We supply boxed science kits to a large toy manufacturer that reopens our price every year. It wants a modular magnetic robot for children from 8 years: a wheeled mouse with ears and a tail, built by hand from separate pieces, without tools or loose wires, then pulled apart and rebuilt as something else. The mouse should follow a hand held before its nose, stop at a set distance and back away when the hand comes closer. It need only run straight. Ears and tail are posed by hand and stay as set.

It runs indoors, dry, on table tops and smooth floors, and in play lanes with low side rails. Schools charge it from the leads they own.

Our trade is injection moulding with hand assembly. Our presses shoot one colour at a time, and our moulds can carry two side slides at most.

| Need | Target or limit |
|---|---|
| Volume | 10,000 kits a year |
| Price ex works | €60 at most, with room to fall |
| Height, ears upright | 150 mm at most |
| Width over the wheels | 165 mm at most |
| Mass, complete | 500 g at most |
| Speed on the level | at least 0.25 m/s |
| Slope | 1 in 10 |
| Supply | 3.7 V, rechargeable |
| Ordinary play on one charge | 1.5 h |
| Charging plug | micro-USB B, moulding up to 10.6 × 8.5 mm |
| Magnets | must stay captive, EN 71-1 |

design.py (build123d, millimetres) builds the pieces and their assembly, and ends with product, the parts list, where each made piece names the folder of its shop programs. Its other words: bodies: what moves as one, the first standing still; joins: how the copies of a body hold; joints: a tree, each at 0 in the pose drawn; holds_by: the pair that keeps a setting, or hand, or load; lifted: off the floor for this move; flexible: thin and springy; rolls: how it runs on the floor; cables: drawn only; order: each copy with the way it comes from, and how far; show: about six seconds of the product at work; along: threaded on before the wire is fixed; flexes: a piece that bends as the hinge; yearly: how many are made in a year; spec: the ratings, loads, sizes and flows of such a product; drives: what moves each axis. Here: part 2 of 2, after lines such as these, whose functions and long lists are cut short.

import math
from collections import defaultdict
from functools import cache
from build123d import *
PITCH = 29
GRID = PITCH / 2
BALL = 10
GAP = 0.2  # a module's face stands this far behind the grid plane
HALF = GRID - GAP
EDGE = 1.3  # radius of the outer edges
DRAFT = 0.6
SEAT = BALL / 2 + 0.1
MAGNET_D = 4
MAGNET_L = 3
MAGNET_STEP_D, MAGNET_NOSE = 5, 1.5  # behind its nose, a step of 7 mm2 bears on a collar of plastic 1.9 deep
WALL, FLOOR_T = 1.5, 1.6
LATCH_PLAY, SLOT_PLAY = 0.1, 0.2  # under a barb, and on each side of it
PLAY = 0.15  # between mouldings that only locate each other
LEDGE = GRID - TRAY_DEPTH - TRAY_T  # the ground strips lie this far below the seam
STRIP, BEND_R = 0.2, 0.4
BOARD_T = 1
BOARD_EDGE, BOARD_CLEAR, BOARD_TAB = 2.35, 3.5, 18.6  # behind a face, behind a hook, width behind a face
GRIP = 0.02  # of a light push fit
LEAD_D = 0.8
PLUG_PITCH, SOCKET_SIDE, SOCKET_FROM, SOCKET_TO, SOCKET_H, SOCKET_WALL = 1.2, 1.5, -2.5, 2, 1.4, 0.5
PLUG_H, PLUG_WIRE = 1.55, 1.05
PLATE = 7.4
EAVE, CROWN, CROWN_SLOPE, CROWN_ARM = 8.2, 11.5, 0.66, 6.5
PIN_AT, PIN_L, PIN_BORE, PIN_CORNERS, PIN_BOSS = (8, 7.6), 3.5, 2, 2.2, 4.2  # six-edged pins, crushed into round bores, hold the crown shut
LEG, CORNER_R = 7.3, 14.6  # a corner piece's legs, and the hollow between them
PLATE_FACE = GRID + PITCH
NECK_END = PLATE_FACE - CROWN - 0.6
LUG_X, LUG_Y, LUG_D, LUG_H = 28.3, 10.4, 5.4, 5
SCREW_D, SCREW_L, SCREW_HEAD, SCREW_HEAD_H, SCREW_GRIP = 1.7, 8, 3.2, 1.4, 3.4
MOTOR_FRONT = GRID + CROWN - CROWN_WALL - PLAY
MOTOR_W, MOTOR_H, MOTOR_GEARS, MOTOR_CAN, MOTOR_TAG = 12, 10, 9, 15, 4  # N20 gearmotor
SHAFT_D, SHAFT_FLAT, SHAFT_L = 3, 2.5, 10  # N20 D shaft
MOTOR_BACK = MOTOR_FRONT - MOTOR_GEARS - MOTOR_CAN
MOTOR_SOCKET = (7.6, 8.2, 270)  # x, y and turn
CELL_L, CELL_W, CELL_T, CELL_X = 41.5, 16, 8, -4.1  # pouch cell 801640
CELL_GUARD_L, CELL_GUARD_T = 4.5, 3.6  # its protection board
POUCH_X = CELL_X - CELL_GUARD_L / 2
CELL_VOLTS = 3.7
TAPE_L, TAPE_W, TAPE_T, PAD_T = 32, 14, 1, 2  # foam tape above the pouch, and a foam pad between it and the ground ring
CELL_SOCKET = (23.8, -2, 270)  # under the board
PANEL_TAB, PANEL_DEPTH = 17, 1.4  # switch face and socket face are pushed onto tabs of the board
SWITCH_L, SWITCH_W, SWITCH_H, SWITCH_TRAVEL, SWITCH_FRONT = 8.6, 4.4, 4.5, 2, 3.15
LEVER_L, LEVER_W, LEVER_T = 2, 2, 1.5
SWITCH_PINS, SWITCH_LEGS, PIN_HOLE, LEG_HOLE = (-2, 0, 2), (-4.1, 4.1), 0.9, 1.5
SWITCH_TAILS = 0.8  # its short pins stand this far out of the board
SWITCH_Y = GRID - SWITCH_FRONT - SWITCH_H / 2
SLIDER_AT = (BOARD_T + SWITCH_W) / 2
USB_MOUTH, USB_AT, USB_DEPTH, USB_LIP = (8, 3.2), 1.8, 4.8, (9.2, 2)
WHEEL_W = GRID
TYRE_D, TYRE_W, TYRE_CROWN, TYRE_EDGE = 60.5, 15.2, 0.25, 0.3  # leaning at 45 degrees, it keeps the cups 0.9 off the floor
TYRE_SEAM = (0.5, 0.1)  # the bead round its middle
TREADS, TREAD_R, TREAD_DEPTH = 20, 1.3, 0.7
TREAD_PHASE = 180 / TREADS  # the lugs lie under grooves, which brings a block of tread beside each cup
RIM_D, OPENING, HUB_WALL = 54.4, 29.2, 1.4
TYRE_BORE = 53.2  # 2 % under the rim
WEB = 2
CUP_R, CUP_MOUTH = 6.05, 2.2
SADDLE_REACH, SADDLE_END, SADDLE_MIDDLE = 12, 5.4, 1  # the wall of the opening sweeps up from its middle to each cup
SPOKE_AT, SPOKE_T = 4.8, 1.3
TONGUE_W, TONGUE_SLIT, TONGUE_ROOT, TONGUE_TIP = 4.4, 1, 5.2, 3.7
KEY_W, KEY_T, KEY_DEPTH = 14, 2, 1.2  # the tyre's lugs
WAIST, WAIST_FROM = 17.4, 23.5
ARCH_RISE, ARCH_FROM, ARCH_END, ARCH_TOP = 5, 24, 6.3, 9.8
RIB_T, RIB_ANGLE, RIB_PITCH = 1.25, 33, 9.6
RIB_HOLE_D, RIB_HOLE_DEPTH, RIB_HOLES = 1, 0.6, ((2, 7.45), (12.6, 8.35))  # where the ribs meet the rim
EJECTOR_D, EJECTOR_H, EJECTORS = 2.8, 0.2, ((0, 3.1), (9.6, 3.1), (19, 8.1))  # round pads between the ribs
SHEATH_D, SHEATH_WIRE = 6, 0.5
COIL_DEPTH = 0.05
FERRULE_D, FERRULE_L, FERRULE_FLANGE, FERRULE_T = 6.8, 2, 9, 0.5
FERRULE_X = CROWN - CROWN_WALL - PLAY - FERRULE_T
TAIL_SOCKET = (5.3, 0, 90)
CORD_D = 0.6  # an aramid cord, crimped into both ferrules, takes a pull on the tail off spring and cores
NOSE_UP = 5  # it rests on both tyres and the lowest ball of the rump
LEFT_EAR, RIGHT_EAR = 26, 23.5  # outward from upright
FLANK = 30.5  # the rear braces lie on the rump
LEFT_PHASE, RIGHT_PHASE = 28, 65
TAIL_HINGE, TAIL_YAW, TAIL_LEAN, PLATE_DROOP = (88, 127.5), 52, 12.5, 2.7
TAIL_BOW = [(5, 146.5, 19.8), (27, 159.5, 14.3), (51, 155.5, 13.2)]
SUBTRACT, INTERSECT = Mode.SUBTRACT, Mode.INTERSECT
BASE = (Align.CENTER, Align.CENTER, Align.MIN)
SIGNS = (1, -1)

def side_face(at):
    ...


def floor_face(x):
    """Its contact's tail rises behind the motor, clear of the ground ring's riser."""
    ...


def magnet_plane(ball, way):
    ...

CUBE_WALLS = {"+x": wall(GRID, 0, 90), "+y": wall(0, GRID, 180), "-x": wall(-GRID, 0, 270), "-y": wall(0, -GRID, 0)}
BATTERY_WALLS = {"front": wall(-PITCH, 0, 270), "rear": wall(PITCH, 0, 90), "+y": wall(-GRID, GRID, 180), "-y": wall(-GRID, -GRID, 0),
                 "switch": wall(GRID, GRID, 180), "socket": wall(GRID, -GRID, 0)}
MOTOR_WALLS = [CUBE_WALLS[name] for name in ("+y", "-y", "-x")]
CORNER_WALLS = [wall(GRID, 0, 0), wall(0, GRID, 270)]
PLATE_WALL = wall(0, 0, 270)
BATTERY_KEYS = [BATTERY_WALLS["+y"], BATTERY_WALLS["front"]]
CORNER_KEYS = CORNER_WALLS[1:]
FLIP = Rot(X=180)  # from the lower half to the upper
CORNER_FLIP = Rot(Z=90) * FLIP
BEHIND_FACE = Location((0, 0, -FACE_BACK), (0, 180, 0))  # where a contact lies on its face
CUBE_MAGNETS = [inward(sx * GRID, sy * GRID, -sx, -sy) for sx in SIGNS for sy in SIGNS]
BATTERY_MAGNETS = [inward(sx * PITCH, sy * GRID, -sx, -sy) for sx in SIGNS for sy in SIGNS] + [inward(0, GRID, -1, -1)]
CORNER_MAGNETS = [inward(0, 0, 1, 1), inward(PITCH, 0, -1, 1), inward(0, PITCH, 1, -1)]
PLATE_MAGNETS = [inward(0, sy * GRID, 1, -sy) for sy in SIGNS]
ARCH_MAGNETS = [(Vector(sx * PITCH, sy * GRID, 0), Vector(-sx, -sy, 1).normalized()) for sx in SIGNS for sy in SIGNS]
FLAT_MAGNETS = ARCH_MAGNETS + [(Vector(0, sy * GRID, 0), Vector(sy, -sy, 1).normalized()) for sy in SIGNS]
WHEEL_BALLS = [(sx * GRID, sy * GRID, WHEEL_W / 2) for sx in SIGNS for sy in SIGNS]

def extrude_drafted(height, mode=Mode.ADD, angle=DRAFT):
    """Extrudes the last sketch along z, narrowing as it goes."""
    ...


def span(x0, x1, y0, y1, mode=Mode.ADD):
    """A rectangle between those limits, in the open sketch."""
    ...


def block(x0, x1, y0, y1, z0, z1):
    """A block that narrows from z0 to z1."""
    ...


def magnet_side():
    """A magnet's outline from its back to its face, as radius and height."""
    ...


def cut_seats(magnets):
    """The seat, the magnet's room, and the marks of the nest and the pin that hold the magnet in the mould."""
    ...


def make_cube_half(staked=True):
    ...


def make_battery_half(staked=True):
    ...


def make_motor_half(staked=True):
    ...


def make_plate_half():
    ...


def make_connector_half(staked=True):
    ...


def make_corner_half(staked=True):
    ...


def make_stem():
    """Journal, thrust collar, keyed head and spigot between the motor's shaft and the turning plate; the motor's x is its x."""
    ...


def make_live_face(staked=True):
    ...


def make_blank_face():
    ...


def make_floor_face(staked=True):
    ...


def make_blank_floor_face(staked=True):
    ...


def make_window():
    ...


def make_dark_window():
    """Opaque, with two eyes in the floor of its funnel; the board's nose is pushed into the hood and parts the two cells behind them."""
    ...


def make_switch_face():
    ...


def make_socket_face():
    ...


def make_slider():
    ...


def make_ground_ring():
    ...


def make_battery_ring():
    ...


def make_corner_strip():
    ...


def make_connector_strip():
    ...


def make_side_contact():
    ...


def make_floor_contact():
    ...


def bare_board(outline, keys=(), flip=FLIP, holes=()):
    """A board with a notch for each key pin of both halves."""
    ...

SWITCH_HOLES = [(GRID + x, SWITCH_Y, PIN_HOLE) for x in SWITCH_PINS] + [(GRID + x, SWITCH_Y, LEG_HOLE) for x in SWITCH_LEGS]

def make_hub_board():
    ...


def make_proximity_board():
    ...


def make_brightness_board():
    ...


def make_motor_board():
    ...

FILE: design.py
def make_battery_board():
    with BuildSketch() as outline:
        Rectangle(2 * (PITCH - BOARD_EDGE), PITCH - 2 * BOARD_CLEAR)
        with Locations((-GRID, 0)):
            Rectangle(BOARD_TAB, PITCH - 2 * BOARD_EDGE)
        with Locations((GRID, 0)):
            Rectangle(PANEL_TAB, PITCH - 2 * PANEL_DEPTH)
        span(GRID - USB_LIP[0] / 2, GRID + USB_LIP[0] / 2, -GRID, USB_LIP[1] - GRID, SUBTRACT)  # room for the socket's flared lip
    return bare_board(outline.sketch, BATTERY_KEYS, holes=SWITCH_HOLES)


def make_corner_board():
    tip, heel = GRID + BOARD_TAB / 2, 6
    with BuildSketch() as outline:
        Polygon((heel, BOARD_EDGE), (tip, BOARD_EDGE), (tip, tip), (BOARD_EDGE, tip), (BOARD_EDGE, heel), align=None)
        with Locations((LEG + CORNER_R, LEG + CORNER_R)):
            Circle(CORNER_R + WALL + 0.1, mode=SUBTRACT)
    return bare_board(outline.sketch, CORNER_KEYS, CORNER_FLIP)


def make_connector_board():
    with BuildSketch() as outline:
        back, tongue = PIN_AT[0] - PIN_BOSS / 2 - PLAY, PIN_AT[1] - PIN_BOSS / 2 - PLAY
        span(BOARD_CLEAR, back, BOARD_EDGE - GRID, GRID - BOARD_EDGE)
        span(BOARD_EDGE, back, -BOARD_TAB / 2, BOARD_TAB / 2)
        span(BOARD_EDGE, FERRULE_X - PLAY, -tongue, tongue)
    return bare_board(outline.sketch)


# ---------------------------------------------------------------- wheel

def wheel_half(cups):
    """Rim, square opening and ribbed pockets, from the joint outward."""
    with BuildPart() as part:
        with BuildSketch():
            Circle(RIM_D / 2)
            Rectangle(OPENING, OPENING, mode=SUBTRACT)
        extrude_drafted(WHEEL_W / 2)
        with BuildSketch(Plane.XY.offset(WHEEL_W / 2)) as pockets:
            Circle(RIM_D / 2 - HUB_WALL)
            Rectangle(OPENING + 2 * HUB_WALL, OPENING + 2 * HUB_WALL, mode=SUBTRACT)
            with GridLocations(2 * SPOKE_AT, 2 * SPOKE_AT, 2, 2):
                Rectangle(SPOKE_T, 2 * RIM_D, mode=SUBTRACT)
                Rectangle(2 * RIM_D, SPOKE_T, mode=SUBTRACT)
            with PolarLocations(GRID * math.sqrt(2), 4, 45):
                Circle(CUP_R + 0.1, mode=SUBTRACT) if cups else Rectangle(PITCH, 2.4, mode=SUBTRACT)
            fillet(pockets.vertices(), 0.7)
        extrude_drafted(WEB - WHEEL_W / 2, SUBTRACT)
        with BuildSketch():  # rebates for the tyre's lugs
            add(tyre_keys(0.1))
        extrude(amount=KEY_T / 2, mode=SUBTRACT)
    return part.part


def tyre_keys(play):
    with BuildSketch() as keys:
        Rectangle(KEY_W + 2 * play, TYRE_D)
        Rectangle(TYRE_D, KEY_W + 2 * play)
        Circle(RIM_D / 2 + 0.5, mode=INTERSECT)
        Circle(RIM_D / 2 - KEY_DEPTH - play, mode=SUBTRACT)
    return keys.sketch


@cache
def ball_channel():
    """The way of a captive ball from the hub's joint face up into its cup."""
    with BuildPart() as part:
        with BuildSketch(Plane.XZ):
            with BuildLine():
                Polyline((0, SEAT), (0, -WHEEL_W / 2), (SEAT + 0.1, -WHEEL_W / 2), (SEAT, 0))
                RadiusArc((SEAT, 0), (0, SEAT), -SEAT)
            make_face()
        revolve(axis=Axis.Z)
    return part.part


def four(feature):
    return [Rot(Z=turn) * feature for turn in range(0, 360, 90)]


def tongue_gaps():
    return four(block(OPENING / 2 - 1, OPENING / 2 + HUB_WALL + 0.15, -TONGUE_W / 2 - 0.2, TONGUE_W / 2 + 0.2, 0, TONGUE_TIP + 0.2))


def tongue_slits():
    return four(block(OPENING / 2 - 1, OPENING / 2 + HUB_WALL + 1.6, -TONGUE_W / 2 - TONGUE_SLIT, TONGUE_W / 2 + TONGUE_SLIT, 0, TONGUE_ROOT))


def make_wheel_hub():
    with BuildPart() as cup:
        with BuildSketch(Plane.XZ):
            Circle(CUP_R)
            span(0, CUP_R, 0, CUP_R, INTERSECT)
        revolve(axis=Axis.Z, revolution_arc=360)
        split(bisect_by=Plane((CUP_MOUTH, 0, 0), z_dir=(-1, 0, -0.15)))
    with BuildPart() as saddle:
        with BuildSketch(Plane.XZ.offset(-OPENING / 2)):
            with BuildLine():
                ThreePointArc((-SADDLE_REACH, SADDLE_END), (0, SADDLE_MIDDLE), (SADDLE_REACH, SADDLE_END))
                Polyline((SADDLE_REACH, SADDLE_END), (SADDLE_REACH + 1, 0), (-SADDLE_REACH - 1, 0), (-SADDLE_REACH, SADDLE_END))
            make_face()
        extrude(amount=2 * HUB_WALL, dir=(0, 1, 0))
        add(block(-PITCH, PITCH, OPENING / 2 + 0.08, OPENING / 2 + HUB_WALL, 0, WHEEL_W), mode=INTERSECT)
    with BuildPart() as part:
        add(wheel_half(True))
        add(four(Pos(Z=WHEEL_W / 2) * saddle.part))
        for x, y, z in WHEEL_BALLS:
            toward_axis = Location((x, y, z), (0, 0, math.degrees(math.atan2(-y, -x))))
            add(toward_axis * cup.part)
            add(toward_axis * ball_channel(), mode=SUBTRACT)
        mouth = OPENING / 2 + WHEEL_W * math.tan(math.radians(DRAFT))
        add(block(-mouth, mouth, -mouth, mouth, WHEEL_W, WHEEL_W / 2), mode=SUBTRACT)
        add(tongue_gaps(), mode=SUBTRACT)
    return part.part


def make_wheel_retainer():
    inner, outer, catch = OPENING / 2, OPENING / 2 + HUB_WALL, -WEB - LATCH_PLAY
    with BuildPart() as tongue:
        with BuildSketch(Plane.XZ):
            Polygon((inner, 0), (inner + 0.05, -TONGUE_TIP), (outer - 0.1, -TONGUE_TIP), (outer + 0.6, catch - 0.25), (outer + 0.6, catch),
                    (outer + 0.05, catch), (outer - 0.05, TONGUE_ROOT + 0.1), (inner + 0.06, TONGUE_ROOT + 0.1), align=None)
        extrude(amount=TONGUE_W, both=True)
        add(block(0, PITCH, -TONGUE_W / 2, TONGUE_W / 2, TONGUE_ROOT + 0.1, -WHEEL_W), mode=INTERSECT)
    with BuildPart() as stops:  # collars that keep the balls up in their cups
        with BuildSketch():
            with GridLocations(PITCH, PITCH, 2, 2):
                Circle(SEAT)
                Circle(SEAT - HUB_WALL, mode=SUBTRACT)
            Rectangle(OPENING, OPENING, mode=SUBTRACT)
        extrude_drafted(math.sqrt(SEAT ** 2 - (SEAT - HUB_WALL) ** 2) - WHEEL_W / 2 - 0.1)
    with BuildPart() as part:
        add(wheel_half(False))
        add(tongue_slits(), mode=SUBTRACT)
        add(four(tongue.part))
        add(stops.part)
    return part.part


def make_tyre():
    outer, side, (seam_w, seam_h) = TYRE_D / 2, TYRE_W / 2, TYRE_SEAM
    half = [(TYRE_BORE / 2, WHEEL_W / 2 - 1.5), (RIM_D / 2, WHEEL_W / 2), (RIM_D / 2 + TYRE_EDGE, side), (outer - TYRE_EDGE, side), (outer, side - TYRE_EDGE),
            (outer + TYRE_CROWN, seam_w / 2)]
    with BuildPart() as part:
        with BuildSketch(Plane.XZ):
            Polygon(*half, (outer + TYRE_CROWN + seam_h, 0), *[(r, -z) for r, z in half[::-1]], align=None)
        revolve(axis=Axis.Z)
        with PolarLocations(outer + TREAD_R - TREAD_DEPTH, TREADS, TREAD_PHASE):
            Cylinder(TREAD_R, 2 * WHEEL_W, mode=SUBTRACT)
        extrude(Rot(Z=TREAD_PHASE) * tyre_keys(0), amount=KEY_T / 2, both=True)
    return part.part


# ---------------------------------------------------------------- braces

def arch_band(rise_end, rise_middle, reach):
    """All that lies under an arc across the brace's length."""
    with BuildPart() as part:
        with BuildSketch(Plane.XZ):
            with BuildLine():
                ThreePointArc((-reach, rise_end), (0, rise_middle), (reach, rise_end))
                Polyline((reach, rise_end), (reach, -PLATE), (-reach, -PLATE), (-reach, rise_end))
            make_face()
        extrude(amount=PITCH, both=True)
    return part.part


def brace_body(arched, inset=0):
    """A brace's outside, before its underside is shaped; with an inset, the room inside."""
    with BuildPart() as part:
        base = 0 if inset else GAP
        with BuildSketch(Plane.XY.offset(base)) as plan:
            RectangleRounded(2 * (PITCH - GAP - inset), 2 * (HALF - inset), 0.5 if inset else EDGE + 0.3)
            if arched:
                sag = HALF - WAIST / 2
                radius = (WAIST_FROM ** 2 + sag ** 2) / (2 * sag)
                with Locations(*[(0, side * (WAIST / 2 + radius)) for side in SIGNS]):
                    Circle(radius + inset, mode=SUBTRACT)
                if not inset:
                    fillet(plan.vertices().filter_by(lambda v: abs(abs(v.X) - WAIST_FROM) < 0.01), 6)
        extrude_drafted((ARCH_TOP + 1 if arched else PLATE - inset) - base)
        if arched:
            add(arch_band(ARCH_END - inset, ARCH_TOP - inset, PITCH), mode=INTERSECT)
        if not inset:
            fillet(part.faces().sort_by(Axis.Z)[-1].edges(), EDGE)
    return part.part


def four_ways(points):
    return sorted({(sx * x, sy * y) for x, y in points for sx in SIGNS for sy in SIGNS})


def brace(arched, magnets):
    with BuildPart() as pockets:
        add(brace_body(arched, WALL))
        for radius, reach in ((SEAT + WALL, 0), (MAGNET_STEP_D / 2 + 1, BALL / 2 + MAGNET_L - 1)):  # walls round the seats and the magnets
            with BuildSketch(Plane.XY.offset(ARCH_TOP)):
                with Locations(*[(ball.X + reach * way.X, ball.Y + reach * way.Y) for ball, way in magnets]):
                    Circle(radius)
            extrude_drafted(-ARCH_TOP - GAP, SUBTRACT)
        rib = block(-PITCH, PITCH, -RIB_T / 2, RIB_T / 2, ARCH_TOP, -GAP)
        if arched:
            for side in SIGNS:
                add([Pos(k * RIB_PITCH, 0) * Rot(Z=side * RIB_ANGLE) * rib for k in (-1, 0, 1)], mode=SUBTRACT)
            with BuildPart(mode=SUBTRACT):
                with Locations(*four_ways(EJECTORS)):
                    Cylinder(EJECTOR_D / 2, ARCH_TOP, align=BASE)
                add(arch_band(ARCH_END - WALL - EJECTOR_H, ARCH_TOP - WALL - EJECTOR_H, PITCH), mode=SUBTRACT)
        else:  # a rib along the middle, one across each cell and one between the notches
            add([rib, *[Pos(k * GRID, 0) * Rot(Z=90) * rib for k in (-1, 0, 1)]], mode=SUBTRACT)
    with BuildPart() as part:
        add(brace_body(arched))
        add([pocket for pocket in pockets.solids() if pocket.volume > 25], mode=SUBTRACT)
        if arched:
            add(arch_band(GAP, ARCH_RISE, ARCH_FROM), mode=SUBTRACT)
            with BuildPart(mode=SUBTRACT):
                with Locations(*four_ways(RIB_HOLES)):
                    Cylinder(RIB_HOLE_D / 2, ARCH_TOP, align=BASE)
                add(arch_band(GAP + RIB_HOLE_DEPTH, ARCH_RISE + RIB_HOLE_DEPTH, ARCH_FROM), mode=INTERSECT)
        cut_seats(magnets)
    return part.part


def make_arch_brace():
    return brace(True, ARCH_MAGNETS)


def make_flat_brace():
    return brace(False, FLAT_MAGNETS)


def foam(thickness):
    with BuildPart() as part:
        with BuildSketch():
            RectangleRounded(TAPE_L, TAPE_W, 1)
        extrude(amount=thickness)
    return part.part


def make_cell_tape():
    return foam(TAPE_T)


def make_cell_pad():
    return foam(PAD_T)


# ---------------------------------------------------------------- bought parts

def make_ball():
    with BuildPart() as part:
        Sphere(BALL / 2)
    return part.part


def make_magnet():
    with BuildPart() as part:
        with BuildSketch(Plane.XZ):
            Polygon((0, 0), *magnet_side()[::-1], align=None)
        revolve(axis=Axis.Z)
    return part.part


def make_screw():
    with BuildPart() as part:
        with BuildSketch(Plane.XZ):
            Polygon((0, -SCREW_L), (0.2, -SCREW_L), (SCREW_D / 2, 0.8 * SCREW_D - SCREW_L), (SCREW_D / 2, 0), (SCREW_HEAD / 2, 0), (SCREW_HEAD / 2, 0.6 * SCREW_HEAD_H),
                    (SCREW_HEAD / 3, SCREW_HEAD_H), (0, SCREW_HEAD_H), align=None)
        revolve(axis=Axis.Z)
        with Locations((0, 0, SCREW_HEAD_H)):
            Box(1.7, 0.4, 1.6, mode=SUBTRACT)
            Box(0.4, 1.7, 1.6, mode=SUBTRACT)
    return part.part


def make_gear_motor():
    top = Align.CENTER, Align.CENTER, Align.MAX
    with BuildPart() as part:
        Box(MOTOR_W, MOTOR_H, 1.5, align=top)  # front plate
        with Locations((0, 0, 1 - MOTOR_GEARS)):
            Box(MOTOR_W, MOTOR_H, 1, align=top)
        with Locations(*[(side * (MOTOR_W / 2 - 1.1), side * (1.1 - MOTOR_H / 2), -0.5) for side in SIGNS]):
            Cylinder(1, MOTOR_GEARS - 1, align=top)  # posts between the plates
        with Locations((-1.8, -1.8, 0.8 - MOTOR_GEARS)):
            Cylinder(2.9, 3.2, align=BASE)  # the gear train
        Cylinder(2, 0.8, align=BASE)
        Cylinder(SHAFT_D / 2 + 0.03, 4, mode=SUBTRACT)
        with BuildSketch(Plane.XY.offset(-MOTOR_GEARS)):
            Circle(MOTOR_W / 2)
            Rectangle(MOTOR_W + 1, MOTOR_H, mode=INTERSECT)
        extrude(amount=-MOTOR_CAN)
        with Locations((0, 0, -MOTOR_GEARS - MOTOR_CAN)):
            Cylinder(2.5, 1, align=top)  # rear bearing
            with GridLocations(2 * MOTOR_TAG, 1, 2, 1):
                Box(0.4, 1.8, 3, align=top)  # terminals
    return part.part


def make_motor_shaft():
    with BuildPart() as part:
        with Locations((0, 0, -4.5)):
            Cylinder(SHAFT_D / 2, SHAFT_L + 4.5, align=BASE)
        with Locations((0, SHAFT_FLAT - SHAFT_D / 2, 1)):
            Box(SHAFT_D, SHAFT_D, SHAFT_L, align=(Align.CENTER, Align.MIN, Align.MIN), mode=SUBTRACT)
        with BuildSketch(Plane.XY.offset(-4.5)):
            Circle(3.3)
            with PolarLocations(3.5, 22):
                Rectangle(0.9, 0.5)  # teeth of the last gear
        extrude(amount=2.8)
    return part.part


def make_cell():
    with BuildPart() as part:
        with Locations((-CELL_GUARD_L / 2, 0, 0)):
            Box(CELL_L - CELL_GUARD_L, CELL_W, CELL_T)
        fillet(part.edges().filter_by(Axis.X), 0.3 * CELL_T)
        with Locations(((CELL_L - CELL_GUARD_L) / 2, 0, 0)):
            Box(CELL_GUARD_L, CELL_W - 2, CELL_GUARD_T)  # protection board and thermistor under tape
    return part.part


def make_switch_body():
    with BuildPart() as part:
        with Locations(Location((0, 0, SWITCH_W / 2), (90, 0, 0))):
            Box(SWITCH_L, SWITCH_W, SWITCH_H)
            with Locations((0, 0, SWITCH_H / 2)):
                Box(LEVER_W + SWITCH_TRAVEL, LEVER_T + 0.1, 2, mode=SUBTRACT)
        with Locations(*[(x, 0, -BOARD_T - SWITCH_TAILS) for x in SWITCH_PINS]):
            Box(0.6, 0.4, 3, align=BASE)
        with Locations(*[(x, 0, -BOARD_T - SWITCH_TAILS) for x in SWITCH_LEGS]):
            Box(0.3, 1.1, 3, align=BASE)
    return part.part


def make_switch_lever():
    with BuildPart() as part:
        with Locations(Location((-SWITCH_TRAVEL / 2, 0, SWITCH_W / 2), (90, 0, 0))):
            with Locations((0, 0, SWITCH_H / 2 - 0.95)):
                Box(LEVER_W, LEVER_T, LEVER_L + 0.95, align=BASE)
    return part.part


def socket_half_width(ways):
    return (ways - 1) * PLUG_PITCH / 2 + SOCKET_SIDE


def plug_outline(ways, tight=0):
    """Its two cut corners key it."""
    x, y0, y1 = socket_half_width(ways) - SOCKET_WALL + tight, SOCKET_FROM + SOCKET_WALL - tight, SOCKET_TO - SOCKET_WALL + tight
    with BuildSketch() as outline:
        span(-x, x, y0, y1)
        chamfer(outline.vertices().group_by(Axis.Y)[-1], SOCKET_WALL)
    return outline.sketch


def make_socket(ways):
    half = socket_half_width(ways)
    with BuildPart() as part:
        with BuildSketch():
            span(-half, half, SOCKET_FROM, SOCKET_TO)
        extrude(amount=SOCKET_H)
        extrude(Pos(Z=STRIP) * plug_outline(ways), amount=SOCKET_H, mode=SUBTRACT)
        with Locations((0, SOCKET_FROM, PLUG_WIRE - LEAD_D / 2)):  # the way out for the wires
            Box(ways * PLUG_PITCH, 3 * SOCKET_WALL, SOCKET_H, align=BASE, mode=SUBTRACT)
    return part.part


def make_plug(ways):
    with BuildPart() as part:
        extrude(Pos(Z=STRIP) * plug_outline(ways, GRIP / 2), amount=PLUG_H - STRIP)
    return part.part


def make_ferrule():
    with BuildPart() as part:
        with BuildSketch():  # crimped to a hexagon, which keeps the lead from twisting in its shell
            RegularPolygon(FERRULE_D / 2, 6, major_radius=False, rotation=30)
        extrude(amount=FERRULE_L)
        Cylinder(FERRULE_FLANGE / 2, FERRULE_T, align=BASE)
        Cylinder(SHEATH_D / 2, FERRULE_L, align=BASE, mode=SUBTRACT)
    return part.part


def make_tail_spring():
    path = tail_path()
    count = 2 * round(path.length / SHEATH_WIRE)
    frames, across = [], Vector(0, 0, 1)
    for k in range(count + 1):
        way = path % (k / count)
        across = (across - way * across.dot(way)).normalized()
        frames.append(Plane(path @ (k / count), x_dir=across, z_dir=way))
    radii = [SHEATH_D / 2 - COIL_DEPTH * (k % 2) for k in range(count + 1)]
    bore = [frames[0].offset(-0.5), *frames[16:-15:8], frames[-1].offset(0.5)]
    with BuildPart() as part:
        add(Solid.make_loft([Wire.make_circle(r, at) for r, at in zip(radii, frames)], ruled=True))
        add(Solid.make_loft([Wire.make_circle(SHEATH_D / 2 - SHEATH_WIRE, at) for at in bore], ruled=True), mode=SUBTRACT)
    return part.part


# ---------------------------------------------------------------- the build
# The grid is rolled by 45 degrees: u points up to the left, v up to the right, w from the nose to the tail.

LEFT = Vector(1, 0, 0)
W = Vector(0, 1, 0).rotate(Axis.X, -NOSE_UP)
UP = LEFT.cross(W)
U, V = (UP + LEFT).normalized(), (UP - LEFT).normalized()
NOSE = Vector(0, 0, BALL / 2 - 4 * PITCH * W.Z)

PLACES = defaultdict(list)  # each piece's copies
BODIES = defaultdict(list)
JOINS, ORDER, CABLES = [], [], []
GRIPS = []  # magnet, its body, and the centre of the ball that it would hold
BALLS = []  # ball, its body, its centre


def grid(u, v, w):
    return NOSE + (U * u + V * v + W * w) * PITCH


def frame(origin, x, z):
    return Plane(origin, x_dir=x, z_dir=z).location


def point(at, *xyz):
    return (at * Pos(*xyz)).position


def way(at, *xyz):
    return point(at, *xyz) - at.position


def copy(piece, at, body):
    PLACES[piece].append(at)
    BODIES[body].append(f"{piece}-{len(PLACES[piece])}")
    return BODIES[body][-1]


def put(names, source=None, travel=20):
    names = [names] if isinstance(names, str) else list(names)
    return {"put": names} if source is None else {"put": names, "from": list(source.normalized()), "travel": travel}


def aside(name, *steps):
    """What is put together on its own before it goes in."""
    ORDER.append({"group": name, "steps": list(steps)})
    return "@" + name


def lead(finish, *through, diameter=LEAD_D):
    CABLES.append({"d": diameter, "finish": finish, "through": [[body, list(at), list(heading)] for body, at, heading in through]})


def moulded_round_magnets(piece, at, magnets, body):
    """A moulding and the magnets that are moulded into it."""
    name, inserts = copy(piece, at, body), []
    for ball, axis in magnets:
        inserts.append(copy("Magnet", at * magnet_plane(ball, axis).location, body))
        JOINS.append([name, inserts[-1], "overmould"])
        GRIPS.append((inserts[-1], body, point(at, ball)))
    return name, inserts


def face(kind, at, body, contact_piece="Side contact"):
    """An octagonal face, and what is put in: a coloured one has its contact staked on behind."""
    name = copy(kind, at, body)
    if not kind.startswith(("Green", "Red", "Blue", "Brown")):
        return name, name
    spring = copy(contact_piece, at * BEHIND_FACE, body)
    JOINS.append([name, spring, "stake"])
    return name, aside(f"{name} with contact", put(name), put(spring, way(at, 0, 0, -1), 10))


def half_shell(piece, at, magnets, body, strip=None, floors=()):
    """A half with its floor faces staked in from outside, and its ground strip staked down inside."""
    name, inserts = moulded_round_magnets(piece, at, magnets, body)
    up = way(at, 0, 0, 1)
    steps = [put(inserts), put(name, -up)]
    for x, kind in floors:
        plate, item = face(kind, at * floor_face(x), body, "Floor contact")
        JOINS.append([name, plate, "stake"])
        steps.append(put(item, -up, 25))
    if strip:
        ground = copy(strip, at * Pos(0, 0, -LEDGE), body)
        JOINS.append([name, ground, "stake"])
        steps.append(put(ground, up, 25))
    return name, aside(f"{name} fitted", *steps)


def close(name, at, lower, upper, inside, faces, body, last=()):
    """The board goes onto the key pins of the lower half and the faces into its grooves, and the upper half snaps on."""
    up = way(at, 0, 0, 1)
    JOINS.append([lower[0], upper[0], "snap"])
    steps = [put(lower[1])] + [put(item, up, 25) for item in inside] + [put(face(kind, at * side_face(side), body)[1], up, 25) for side, kind in faces]
    return aside(name, *steps, put(upper[1], up, 25), *last)


IN_SEAM = Pos(0, 0, -BOARD_T / 2)


def plugged(piece, at, place, ways, body, under=False):
    """A board with its socket soldered on, the plug, and where and which way each wire leaves the plug."""
    x, y, turn = place
    on_board = at * Location((x, y, 0), (0, 0, turn)) * Rot(Y=180 if under else 0) * Pos(Z=BOARD_T / 2)
    board, socket, plug = copy(piece, at * IN_SEAM, body), copy(f"Socket {ways}-way", on_board, body), copy(f"Plug {ways}-way", on_board, body)
    JOINS.extend([[board, socket, "solder"], [socket, plug, "press"]])
    wires = [(body, point(on_board, (k - (ways - 1) / 2) * PLUG_PITCH, SOCKET_FROM + SOCKET_WALL, PLUG_WIRE), way(on_board, 0, -1, 0)) for k in range(ways)]
    return board, aside(f"{board} with socket", put(board), put(socket, way(on_board, 0, 0, 1), 5)), plug, wires


def cube_module(name, at, piece, sides, bottom, top):
    lower = half_shell("Cube half", at, CUBE_MAGNETS, "frame", "Ground ring", [(0, bottom)])
    upper = half_shell("Cube half", at * FLIP, CUBE_MAGNETS, "frame", "Ground ring", [(0, top)])
    board, faces = copy(piece, at * IN_SEAM, "frame"), list(zip(CUBE_WALLS.values(), sides))
    if sides[0] == "Dark window":
        window = copy("Dark window", at * side_face(faces.pop(0)[0]), "frame")
        JOINS.append([board, window, "press"])
        board = aside(f"{name} core", put(board), put(window, way(at, 1, 0, 0)))
    return close(name, at, lower, upper, [board], faces, "frame")


def corner_module(name, at):
    lower = half_shell("Corner half", at, CORNER_MAGNETS, "frame", "Corner strip")
    upper = half_shell("Corner half", at * CORNER_FLIP, CORNER_MAGNETS, "frame", "Corner strip")
    return close(name, at, lower, upper, [copy("Corner board", at * IN_SEAM, "frame")], [(side, "Blue face") for side in CORNER_WALLS], "frame")

def battery_module(at):
    lower = half_shell("Battery half", at, BATTERY_MAGNETS, "frame", "Battery ring", [(x, "Blank floor face") for x in (-GRID, GRID)])
    upper = half_shell("Battery half", at * FLIP, BATTERY_MAGNETS, "frame", "Battery ring", [(x, "Green floor face") for x in (-GRID, GRID)])
    cell_z = -BOARD_T / 2 - TAPE_T - CELL_T / 2
    on_board, panel = at * Location((GRID, SWITCH_Y, BOARD_T / 2), (0, 0, 180)), at * side_face(BATTERY_WALLS["switch"])
    board, fitted, plug, wires = plugged("Battery board", at, CELL_SOCKET, 3, "frame", under=True)
    tape = copy("Cell tape", at * Pos(POUCH_X, 0, -BOARD_T / 2 - TAPE_T), "frame")
    cell = copy("Cell", at * Pos(CELL_X, 0, cell_z), "frame")
    pad = copy("Cell pad", at * Pos(POUCH_X, 0, cell_z - CELL_T / 2 - PAD_T), "frame")
    switch, lever = copy("Switch body", on_board, "frame"), copy("Switch lever", on_board, "slider")
    slider = copy("Slider", panel * Pos(-SWITCH_TRAVEL / 2, SLIDER_AT), "slider")
    switch_face, socket_face = copy("Switch face", panel, "frame"), copy("Socket face", at * side_face(BATTERY_WALLS["socket"]), "frame")
    JOINS.extend([[board, switch, "solder"], [board, tape, "glue"], [tape, cell, "glue"], [cell, pad, "glue"],
                  [lever, slider, "press"], [board, switch_face, "press"], [board, socket_face, "press"]])
    up, out = way(at, 0, 0, 1), way(at, 0, 1, 0)
    core = aside("battery core", put(fitted), put([switch, lever], up), put(slider, out), put(switch_face, out), put(socket_face, -out),
                 put(tape, -up), put(cell, -up), put(pad, -up), put(plug, -up))
    for k, wire, finish in zip((-1, 0, 1), wires, ("red pvc", "black pvc", "yellow pvc")):
        lead(finish, wire, ("frame", point(at, CELL_X + CELL_L / 2, CELL_SOCKET[1] + k * PLUG_PITCH, cell_z + 1.2), way(at, -1, 0, 0)))
    faces = [(BATTERY_WALLS[side], "Green face") for side in ("front", "rear", "+y", "-y")]
    return close("battery", at, lower, upper, [core], faces, "frame")


def motor_module(side, at, phase):
    body, turning = f"{side} wheel", at * Rot(X=phase)
    plate = turning * Location((PLATE_FACE, 0, 0), (0, 0, 180))
    stem = copy("Stem", turning, body)
    halves = [half_shell("Plate half", plate * turn, PLATE_MAGNETS, body) for turn in (Location(), FLIP)]
    output = close(f"{side} turning plate", plate, *halves, [stem], [(PLATE_WALL, "Blank face")], body)
    on_axis = frame((MOTOR_FRONT, 0, 0), (0, 0, -1), (1, 0, 0))
    motor, shaft = copy("Gear motor", at * on_axis, "frame"), copy("Motor shaft", turning * on_axis, body)
    JOINS.append([halves[0][0], halves[1][0], "press"])
    drive = aside(f"{side} drive", put([motor, shaft]), put(output, way(at, 1, 0, 0)))
    _, board, plug, wires = plugged("Motor board", at, MOTOR_SOCKET, 2, "frame")
    lower, upper = [half_shell("Motor half", at * turn, CUBE_MAGNETS, "frame", "Ground ring", [(0, "Brown face")]) for turn in (Location(), FLIP)]
    screws = [put(copy("Screw", at * turn * Location((LUG_X, LUG_Y, -SCREW_GRIP), (180, 0, 0)), "frame"), way(at * turn, 0, 0, -1)) for turn in (Location(), FLIP)]
    tags = MOTOR_BACK - 2.4
    runs = ([((1, 8.8, 2.6), (-1, 0, 0.2)), ((tags, 5, 3.8), (0, -1, 0.1)), ((tags, 0.9, MOTOR_TAG), (0, -1, 0))],
            [((1, 7.6, 1.8), (-1, 0, 0)), ((tags, 4.2, 0), (0, -0.7, -1)), ((tags, 0.9, -MOTOR_TAG), (0, -1, -0.7))])
    for wire, run, finish in zip(wires, runs, ("red pvc", "black pvc")):
        lead(finish, wire, *[("frame", point(at, *spot), way(at, *heading)) for spot, heading in run])
    faces = zip(MOTOR_WALLS, ("Green face", "Green face", "Blank face"))
    return close(f"{side} motor", at, lower, upper, [board, drive, plug], faces, "frame", screws)


def ball(centre, body="frame"):
    BALLS.append((copy("Ball", Pos(centre), body), body, centre))
    return BALLS[-1][0]


def wheel(side, motor_at, phase):
    body = f"{side} wheel"
    at = motor_at * Rot(X=phase) * frame((PLATE_FACE - WHEEL_W / 2, 0, 0), (0, 1, 0), (1, 0, 0))
    hub, retainer, tyre = copy("Wheel hub", at, body), copy("Wheel retainer", at * FLIP, body), copy("Tyre", at * Rot(Z=-TREAD_PHASE), body)
    JOINS.append([hub, retainer, "snap"])
    back = way(at, 0, 0, -1)
    return aside(body, put(hub), put([ball(point(at, *centre), body) for centre in WHEEL_BALLS], back), put(tyre, back), put(retainer, back))


def hinged_brace(body, root, along, outward, piece="Arch brace", magnets=ARCH_MAGNETS):
    name, inserts = moulded_round_magnets(piece, frame(root + along * PITCH, along, outward), magnets, body)
    return aside(body, put(inserts), put(name, outward))


TAIL_AXIS = Vector(1, 0, 0).rotate(Axis.Z, TAIL_YAW)
TAIL_FRONT = TAIL_AXIS.cross(Vector(0, 0, 1))
TAIL_PIVOT = Vector(*TAIL_HINGE, BALL / 2)
RUMP_END = frame(grid(0.5, 0.5, 4), W, V)
TAIL_END = frame(TAIL_PIVOT, -TAIL_FRONT, (0, 0, 1)) * Rot(Y=TAIL_LEAN) * Pos(0, 0, GRID)


def tail_path():
    ends = [[point(at, x, 0, 0) for x in (FERRULE_X, CROWN + 0.5)] for at in (RUMP_END, TAIL_END)]
    bow = Edge.make_spline([ends[0][1], *map(Vector, TAIL_BOW), ends[1][1]], [way(RUMP_END, 1, 0, 0), way(TAIL_END, -1, 0, 0)])
    return Wire([Edge.make_line(*ends[0]), bow, Edge.make_line(*ends[1][::-1])])


def flexible_connector():
    spring, steps, plugs = copy("Tail spring", Location(), "tail"), [], []
    for at, body in ((RUMP_END, "frame"), (TAIL_END, "tail")):
        lower, upper = [half_shell("Connector half", at * turn, PLATE_MAGNETS, body, "Connector strip") for turn in (Location(), FLIP)]
        ferrule = copy("Ferrule", at * Location((FERRULE_X, 0, 0), (0, 90, 0)), body)
        JOINS.extend([[lower[0], upper[0], "snap"], [lower[0], upper[0], "press"], [ferrule, spring, "crimp"]])
        up = way(at, 0, 0, 1)
        _, board, plug, wires = plugged("Connector board", at, TAIL_SOCKET, 2, body)
        plugs.append(wires)
        inside = [board, plug, face("Blue face", at * side_face(PLATE_WALL), body)[1], upper[1]]
        steps += [put(ferrule, way(at, -1, 0, 0), 5), put(lower[1], -up, 25), *[put(item, up, 25) for item in inside]]
    path = tail_path()

    def run(height):
        return [("tail", path @ (k / 10) + Vector(0, 0, height), path % (k / 10)) for k in range(1, 10)]

    for first, (body, last, heading), height, finish in zip(*plugs, (1.2, 0.2), ("black pvc", "blue pvc")):
        lead(finish, first, *run(height), (body, last, -heading))
    in_crimp = FERRULE_X + FERRULE_T, 0, SHEATH_WIRE + CORD_D / 2 - SHEATH_D / 2
    lead("yellow aramid cord", ("frame", point(RUMP_END, *in_crimp), way(RUMP_END, 1, 0, 0)), *run(-1),
         ("tail", point(TAIL_END, *in_crimp), way(TAIL_END, -1, 0, 0)), diameter=CORD_D)
    return aside("flexible connector", put(spring), *steps)


def leaning(angle, toward, start):
    return start * math.cos(math.radians(angle)) + toward * math.sin(math.radians(angle))


LEFT_MOTOR, RIGHT_MOTOR = frame(grid(1.5, 0.5, 1.5), -V, W), frame(grid(0.5, 1.5, 1.5), -U, -W)
BATTERY = frame(grid(0.5, 0.5, 2), W, U)
G, R, B, BLANK = "Green face", "Red face", "Blue face", "Blank face"

battery = battery_module(BATTERY)
left_motor, right_motor = motor_module("left", LEFT_MOTOR, LEFT_PHASE), motor_module("right", RIGHT_MOTOR, RIGHT_PHASE)
proximity = cube_module("proximity sensor", frame(grid(0.5, 0.5, 0.5), -W, V), "Proximity board", ("Dark window", R, G, BLANK), "Green floor face", "Blank floor face")
brightness = cube_module("brightness sensor", frame(grid(0.5, 0.5, 3.5), -U, W), "Brightness board", ("Clear window", R, G, BLANK), "Green floor face", "Blank floor face")
hub = cube_module("hub", frame(grid(1.5, 0.5, 0.5), -W, V), "Hub board", (BLANK, B, B, B), "Blue floor face", "Blue floor face")
brow = corner_module("brow corner", frame(grid(1, 1, 0.5), U, -W))
cheek = corner_module("cheek corner", frame(grid(1, 1.5, 1), -U, U.cross(W)))
wheels = wheel("left", LEFT_MOTOR, LEFT_PHASE), wheel("right", RIGHT_MOTOR, RIGHT_PHASE)
ears = [hinged_brace(body, grid(*root), leaning(lean, out, UP), leaning(lean, -UP, out))
        for body, root, lean, out in (("left ear", (2, 1, 0.5), LEFT_EAR, LEFT), ("right ear", (1, 2, 0.5), RIGHT_EAR, -LEFT))]
flanks = [hinged_brace(body, grid(*root), leaning(FLANK, -out, W), leaning(FLANK, W, out))
          for body, root, out in (("left flank", (2, 0.5, 2), U), ("right flank", (0.5, 2, 2), V))]
tail = flexible_connector()
Z = Vector(0, 0, 1)
tail_plate = hinged_brace("tail plate", TAIL_PIVOT, leaning(PLATE_DROOP, -Z, TAIL_FRONT), leaning(PLATE_DROOP, TAIL_FRONT, Z), "Flat brace", FLAT_MAGNETS)

SPINE = [(0, 0), (1, 0), (0, 1), (1, 1)]


def balls(w, cells, source):
    return put([ball(grid(u, v, w)) for u, v in cells], source, 15)


ORDER += [
    put(battery), balls(1, SPINE, -W), balls(3, SPINE, W), balls(2, [(1, 0), (1, 1)], U), balls(2, [(0, 1)], V),
    put(left_motor, U, 40), put(right_motor, V, 40),
    balls(1, [(2, 0), (2, 1), (1, 2), (0, 2)], -W), balls(2, [(2, 0), (2, 1), (1, 2), (0, 2)], W),
    put(proximity, -W, 40), put(hub, U * 0.1 - W, 40), put(cheek, V * 0.1 - W, 40), put(brow, (U + V) * 0.1 - W, 40),
    balls(0, SPINE + [(2, 0), (2, 1), (1, 2)], -W),
    put(brightness, W, 40), balls(4, SPINE, W), put(tail, W, 40),
    put([ball(TAIL_PIVOT + TAIL_AXIS * (side * GRID), "tail") for side in SIGNS], TAIL_FRONT, 15), put(tail_plate, TAIL_FRONT, 30),
    put(flanks[0], U + W * 0.8, 30), put(flanks[1], V + W * 0.8, 30),
    put(ears[0], UP + LEFT, 30), put(ears[1], UP - LEFT, 30),
    put(wheels[0], -V, 30), put(wheels[1], -U, 30),
]

HELD = [(magnet, body, name, ball_body) for magnet, body, seat in GRIPS for name, ball_body, centre in BALLS if (seat - centre).length < 0.01]
# The magnets of ears, flanks and tail plate pull on their hinge balls too, about 4 N each;
JOINS += [[name, magnet, "magnet"] for magnet, body, name, ball_body in HELD if body == ball_body]


def ball_hinge(name, on, at, axis, low, high):
    """Two balls in two magnet seats; the magnets' pull gives the friction that keeps it set."""
    magnet, held = next((magnet, held) for magnet, body, held, ball_body in HELD if body == name and ball_body == on)
    return {"name": name, "type": "hinge", "on": on, "moves": name, "at": list(at), "axis": list(axis), "range": [low, high], "holds_by": [magnet, held]}


if __name__ == "__main__":
    live_face, live_floor_face = make_live_face(), make_floor_face()

    def copies(name, piece):
        return [at * piece for at in PLACES[name]]

    assembly = Compound(children=[
        *copies("Cube half", make_cube_half()),  # Cube half
        *copies("Battery half", make_battery_half()),  # Battery half
        *copies("Motor half", make_motor_half()),  # Motor half
        *copies("Plate half", make_plate_half()),  # Plate half
        *copies("Connector half", make_connector_half()),  # Connector half
        *copies("Corner half", make_corner_half()),  # Corner half
        *copies("Stem", make_stem()),  # Stem
        *copies("Green face", live_face),  # Green face
        *copies("Red face", live_face),  # Red face
        *copies("Blue face", live_face),  # Blue face
        *copies("Brown face", live_floor_face),  # Brown face
        *copies("Green floor face", live_floor_face),  # Green floor face
        *copies("Blue floor face", live_floor_face),  # Blue floor face
        *copies("Blank floor face", make_blank_floor_face()),  # Blank floor face
        *copies("Blank face", make_blank_face()),  # Blank face
        *copies("Dark window", make_dark_window()),  # Dark window
        *copies("Clear window", make_window()),  # Clear window
        *copies("Switch face", make_switch_face()),  # Switch face
        *copies("Socket face", make_socket_face()),  # Socket face
        *copies("Slider", make_slider()),  # Slider
        *copies("Side contact", make_side_contact()),  # Side contact
        *copies("Floor contact", make_floor_contact()),  # Floor contact
        *copies("Ground ring", make_ground_ring()),  # Ground ring
        *copies("Battery ring", make_battery_ring()),  # Battery ring
        *copies("Corner strip", make_corner_strip()),  # Corner strip
        *copies("Connector strip", make_connector_strip()),  # Connector strip
        *copies("Proximity board", make_proximity_board()),  # Proximity board
        *copies("Brightness board", make_brightness_board()),  # Brightness board
        *copies("Hub board", make_hub_board()),  # Hub board
        *copies("Motor board", make_motor_board()),  # Motor board
        *copies("Battery board", make_battery_board()),  # Battery board
        *copies("Corner board", make_corner_board()),  # Corner board
        *copies("Connector board", make_connector_board()),  # Connector board
        *copies("Wheel hub", make_wheel_hub()),  # Wheel hub
        *copies("Wheel retainer", make_wheel_retainer()),  # Wheel retainer
        *copies("Tyre", make_tyre()),  # Tyre
        *copies("Arch brace", make_arch_brace()),  # Arch brace
        *copies("Flat brace", make_flat_brace()),  # Flat brace
        *copies("Cell tape", make_cell_tape()),  # Cell tape
        *copies("Cell pad", make_cell_pad()),  # Cell pad
        *copies("Ball", make_ball()),  # Ball
        *copies("Magnet", make_magnet()),  # Magnet
        *copies("Screw", make_screw()),  # Screw
        *copies("Gear motor", make_gear_motor()),  # Gear motor
        *copies("Motor shaft", make_motor_shaft()),  # Motor shaft
        *copies("Cell", make_cell()),  # Cell
        *copies("Switch body", make_switch_body()),  # Switch body
        *copies("Switch lever", make_switch_lever()),  # Switch lever
        *copies("Socket 2-way", make_socket(2)),  # Socket 2-way
        *copies("Socket 3-way", make_socket(3)),  # Socket 3-way
        *copies("Plug 2-way", make_plug(2)),  # Plug 2-way
        *copies("Plug 3-way", make_plug(3)),  # Plug 3-way
        *copies("Ferrule", make_ferrule()),  # Ferrule
        *copies("Tail spring", make_tail_spring()),  # Tail spring
    ])


def made(folder, material="ABS", finish="white plastic", **more):
    return {"folder": folder, "material": material, "finish": finish, **more}


GREEN, RED, BLUE, BROWN = "#35b53f plastic", "#e0351f plastic", "#10b0dc plastic", "#3d2219 plastic"
GEAR_MOTOR = "micro metal gear motor N20, 3 V, 100 rpm"
SWITCH = "slide switch SPDT, 8.6 x 4.4, 2 mm travel, lever 2, right angle, short pins"

product = {
    "name": "Modular magnetic robot, mouse build",
    "yearly": 10000,
    "pieces": {
        **{f"{name} half": made(f"{name.lower()}_half", set=True) for name in ("Cube", "Battery", "Motor", "Connector", "Corner")},
        "Plate half": made("plate_half"),
        "Stem": made("stem", "acetal (POM)"),
        **{name: made("live_face", finish=colour, set=True) for name, colour in (("Green face", GREEN), ("Red face", RED), ("Blue face", BLUE))},
        **{name: made("floor_face", finish=colour, set=True) for name, colour in (("Brown face", BROWN), ("Green floor face", GREEN), ("Blue floor face", BLUE))},
        "Blank floor face": made("blank_floor_face", set=True),
        "Blank face": made("blank_face"),
        "Dark window": made("dark_window", finish="#08080a plastic"),
        "Clear window": made("window", "PC", "clear"),
        "Switch face": made("switch_face"),
        "Socket face": made("socket_face"),
        "Slider": made("slider"),
        **{name: made(name.lower().replace(" ", "_"), "phosphor bronze", "nickel", flexible=True)
           for name in ("Side contact", "Floor contact", "Ground ring", "Battery ring", "Corner strip", "Connector strip")},
        **{f"{name} board": made(f"{name.lower()}_board", "FR4", "green") for name in ("Proximity", "Brightness", "Hub", "Motor", "Battery", "Corner", "Connector")},
        "Wheel hub": made("wheel_hub"),
        "Wheel retainer": made("wheel_retainer"),
        "Tyre": made("tyre", "TPE", "black rubber"),
        "Arch brace": made("arch_brace"),
        "Flat brace": made("flat_brace"),
        "Cell tape": made("cell_tape", "foam", "grey foam"),
        "Cell pad": made("cell_pad", "foam", "grey foam"),
        "Ball": {"bought": f"carbon steel ball {BALL} mm, nickel plated", "material": "carbon steel", "finish": "chrome", "grams": 4.1},
        # The magnets come magnetised, and so cling in the mould; their grade bears the heat of the shot
        "Magnet": {"bought": f"stepped disc magnet {MAGNET_STEP_D}/{MAGNET_D} x {MAGNET_L}, N48SH, 150 C, magnetised along its axis",
                   "material": "neodymium N48SH", "finish": "nickel", "grams": 0.36},
        "Screw": {"bought": f"TAPPING {SCREW_D}x{SCREW_L}"},
        "Gear motor": {"bought": GEAR_MOTOR, "material": "steel", "finish": "zinc steel", "grams": 8.5},
        "Motor shaft": {"bought": GEAR_MOTOR, "material": "steel", "finish": "steel", "grams": 1.5},
        "Cell": {"bought": "lithium polymer pouch cell 801640, 3.7 V, 500 mAh, 1.5 A, with protection board and thermistor",
                 "material": "foil pouch, lithium polymer", "finish": "silver foil", "grams": 10},
        "Switch body": {"bought": SWITCH, "material": "zinc steel", "finish": "zinc steel", "grams": 0.4},
        "Switch lever": {"bought": SWITCH, "material": "pom", "finish": "black plastic", "grams": 0.04},
        **{f"Socket {ways}-way": {"bought": f"Molex Pico-EZmate socket 78171-000{ways}", "material": "LCP", "finish": "black plastic", "grams": 0.04} for ways in (2, 3)},
        **{f"Plug {ways}-way": {"bought": f"Molex Pico-EZmate plug 78172-000{ways}, crimped to its leads", "material": "PBT", "finish": "black plastic", "grams": 0.03}
           for ways in (2, 3)},
        "Ferrule": {"bought": "flanged crimp eyelet 6 x 2, crimped to a hexagon", "material": "brass C260", "finish": "nickel", "grams": 0.25},
        "Tail spring": {"bought": "close-wound cable spring 6 x 110, wire 0.5", "material": "stainless spring steel 301", "finish": "nickel", "grams": 6, "flexible": True},
    },
    "bodies": {"frame": BODIES["frame"], **BODIES},
    "joins": JOINS,
    "joints": [
        {"name": "left wheel", "type": "hinge", "on": "frame", "moves": "left wheel", "at": list(point(LEFT_MOTOR, NECK_END - 1, 0, 0)), "axis": list(-V)},
        {"name": "right wheel", "type": "hinge", "on": "frame", "moves": "right wheel", "at": list(point(RIGHT_MOTOR, NECK_END - 1, 0, 0)), "axis": list(U)},
        ball_hinge("left ear", "frame", grid(2, 1, 0.5), W, -45 - LEFT_EAR, 45 - LEFT_EAR),
        ball_hinge("right ear", "frame", grid(1, 2, 0.5), -W, -45 - RIGHT_EAR, 45 - RIGHT_EAR),
        ball_hinge("left flank", "frame", grid(2, 0.5, 2), -V, 0, 90 + FLANK),
        ball_hinge("right flank", "frame", grid(0.5, 2, 2), U, 0, 90 + FLANK),
        {"name": "tail", "type": "hinge", "on": "frame", "moves": "tail", "at": list(point(RUMP_END, CROWN, 0, 0)), "axis": [0, 0, 1],
         "range": [-10, 90], "flexes": "Tail spring-1"},
        {**ball_hinge("tail plate", "tail", TAIL_PIVOT, -TAIL_AXIS, PLATE_DROOP + TAIL_LEAN - 180, PLATE_DROOP + TAIL_LEAN), "lifted": True},
        {"name": "power switch", "type": "slide", "on": "frame", "moves": "slider", "at": list(point(BATTERY, GRID, GRID - SWITCH_FRONT, SLIDER_AT)), "axis": list(-W),
         "range": [0, SWITCH_TRAVEL], "holds_by": ["Switch lever-1", "Switch body-1"]},
    ],
    # 0.27 N m/A after the gears, which pass on 65 %: 0.07 N m at the stall current of 0.4 A
    "drives": [{"joint": f"{side} wheel", "by": [f"Gear motor-{k}", f"Motor shaft-{k}"], "rated": 0.025, "peak": 0.07, "speed": 600}
               for k, side in ((1, "left"), (2, "right"))],
    "rolls": {"along": [0, -1, 0], "wheels": [["left wheel", "Tyre-1"], ["right wheel", "Tyre-2"]]},
    # Supply: one rail, 3.7 V from the 500 mAh cell through its protection board, the switched MOSFET and a 1.1 A resettable fuse to the six green faces.
    #   The return is the mesh of balls, magnets and ground strips. The cell's three leads (plus, minus, thermistor) end in a plug under the battery board.
    # Charging: 5 V, 250 mA from the micro-USB socket through the TP4056.
    # Wheel motors: 0.18 A at the rated torque and 0.4 A stalled, from a DRV8837 (1.8 A) on the motor board, by a red and a black lead and a plug;
    #   power comes by the green face on the battery. A 0.2 A resettable fuse in that lead lies beside the can, and cuts off a blocked motor.
    #   They have no brake and no encoder. A brown face rests at half the supply, which is stop: above it the motor runs one way and below it the other,
    #   and the second brown face works the opposite way round. The controller ramps each change of speed over 0.5 s, which keeps the nose up.
    # Proximity sensor: 15 mA by its green face on the battery's front. Its red face drives the left motor's brown face through the hub,
    #   and the right motor's through the hub and both corner pieces: the mouse follows a far hand, and backs away from a near one.
    # Brightness sensor: 5 mA by its green face on the battery's rear; its red face is free in this build.
    # Tail: a blue and a black core, with a plug at each end, join the faces and the grounds of its two ends; the yellow cord carries no current.
    # Stop: the slide switch takes the rail from all green faces, and so from both drives.
    "cables": CABLES,
    "order": ORDER,
    "show": [
        {"move": {"power switch": SWITCH_TRAVEL}, "seconds": 0.4},
        {"move": {"roll": 250, "tail": 50}, "seconds": 2},
        {"move": {"left ear": -45, "right ear": -45}, "seconds": 0.8},
        {"move": {"roll": 0, "tail": 0}, "seconds": 2},
        {"move": {"left ear": 0, "right ear": 0, "power switch": 0}, "seconds": 0.8},
    ],
    "spec": {"grams": 380, "volts": CELL_VOLTS, "run_hours": 1.5},
}
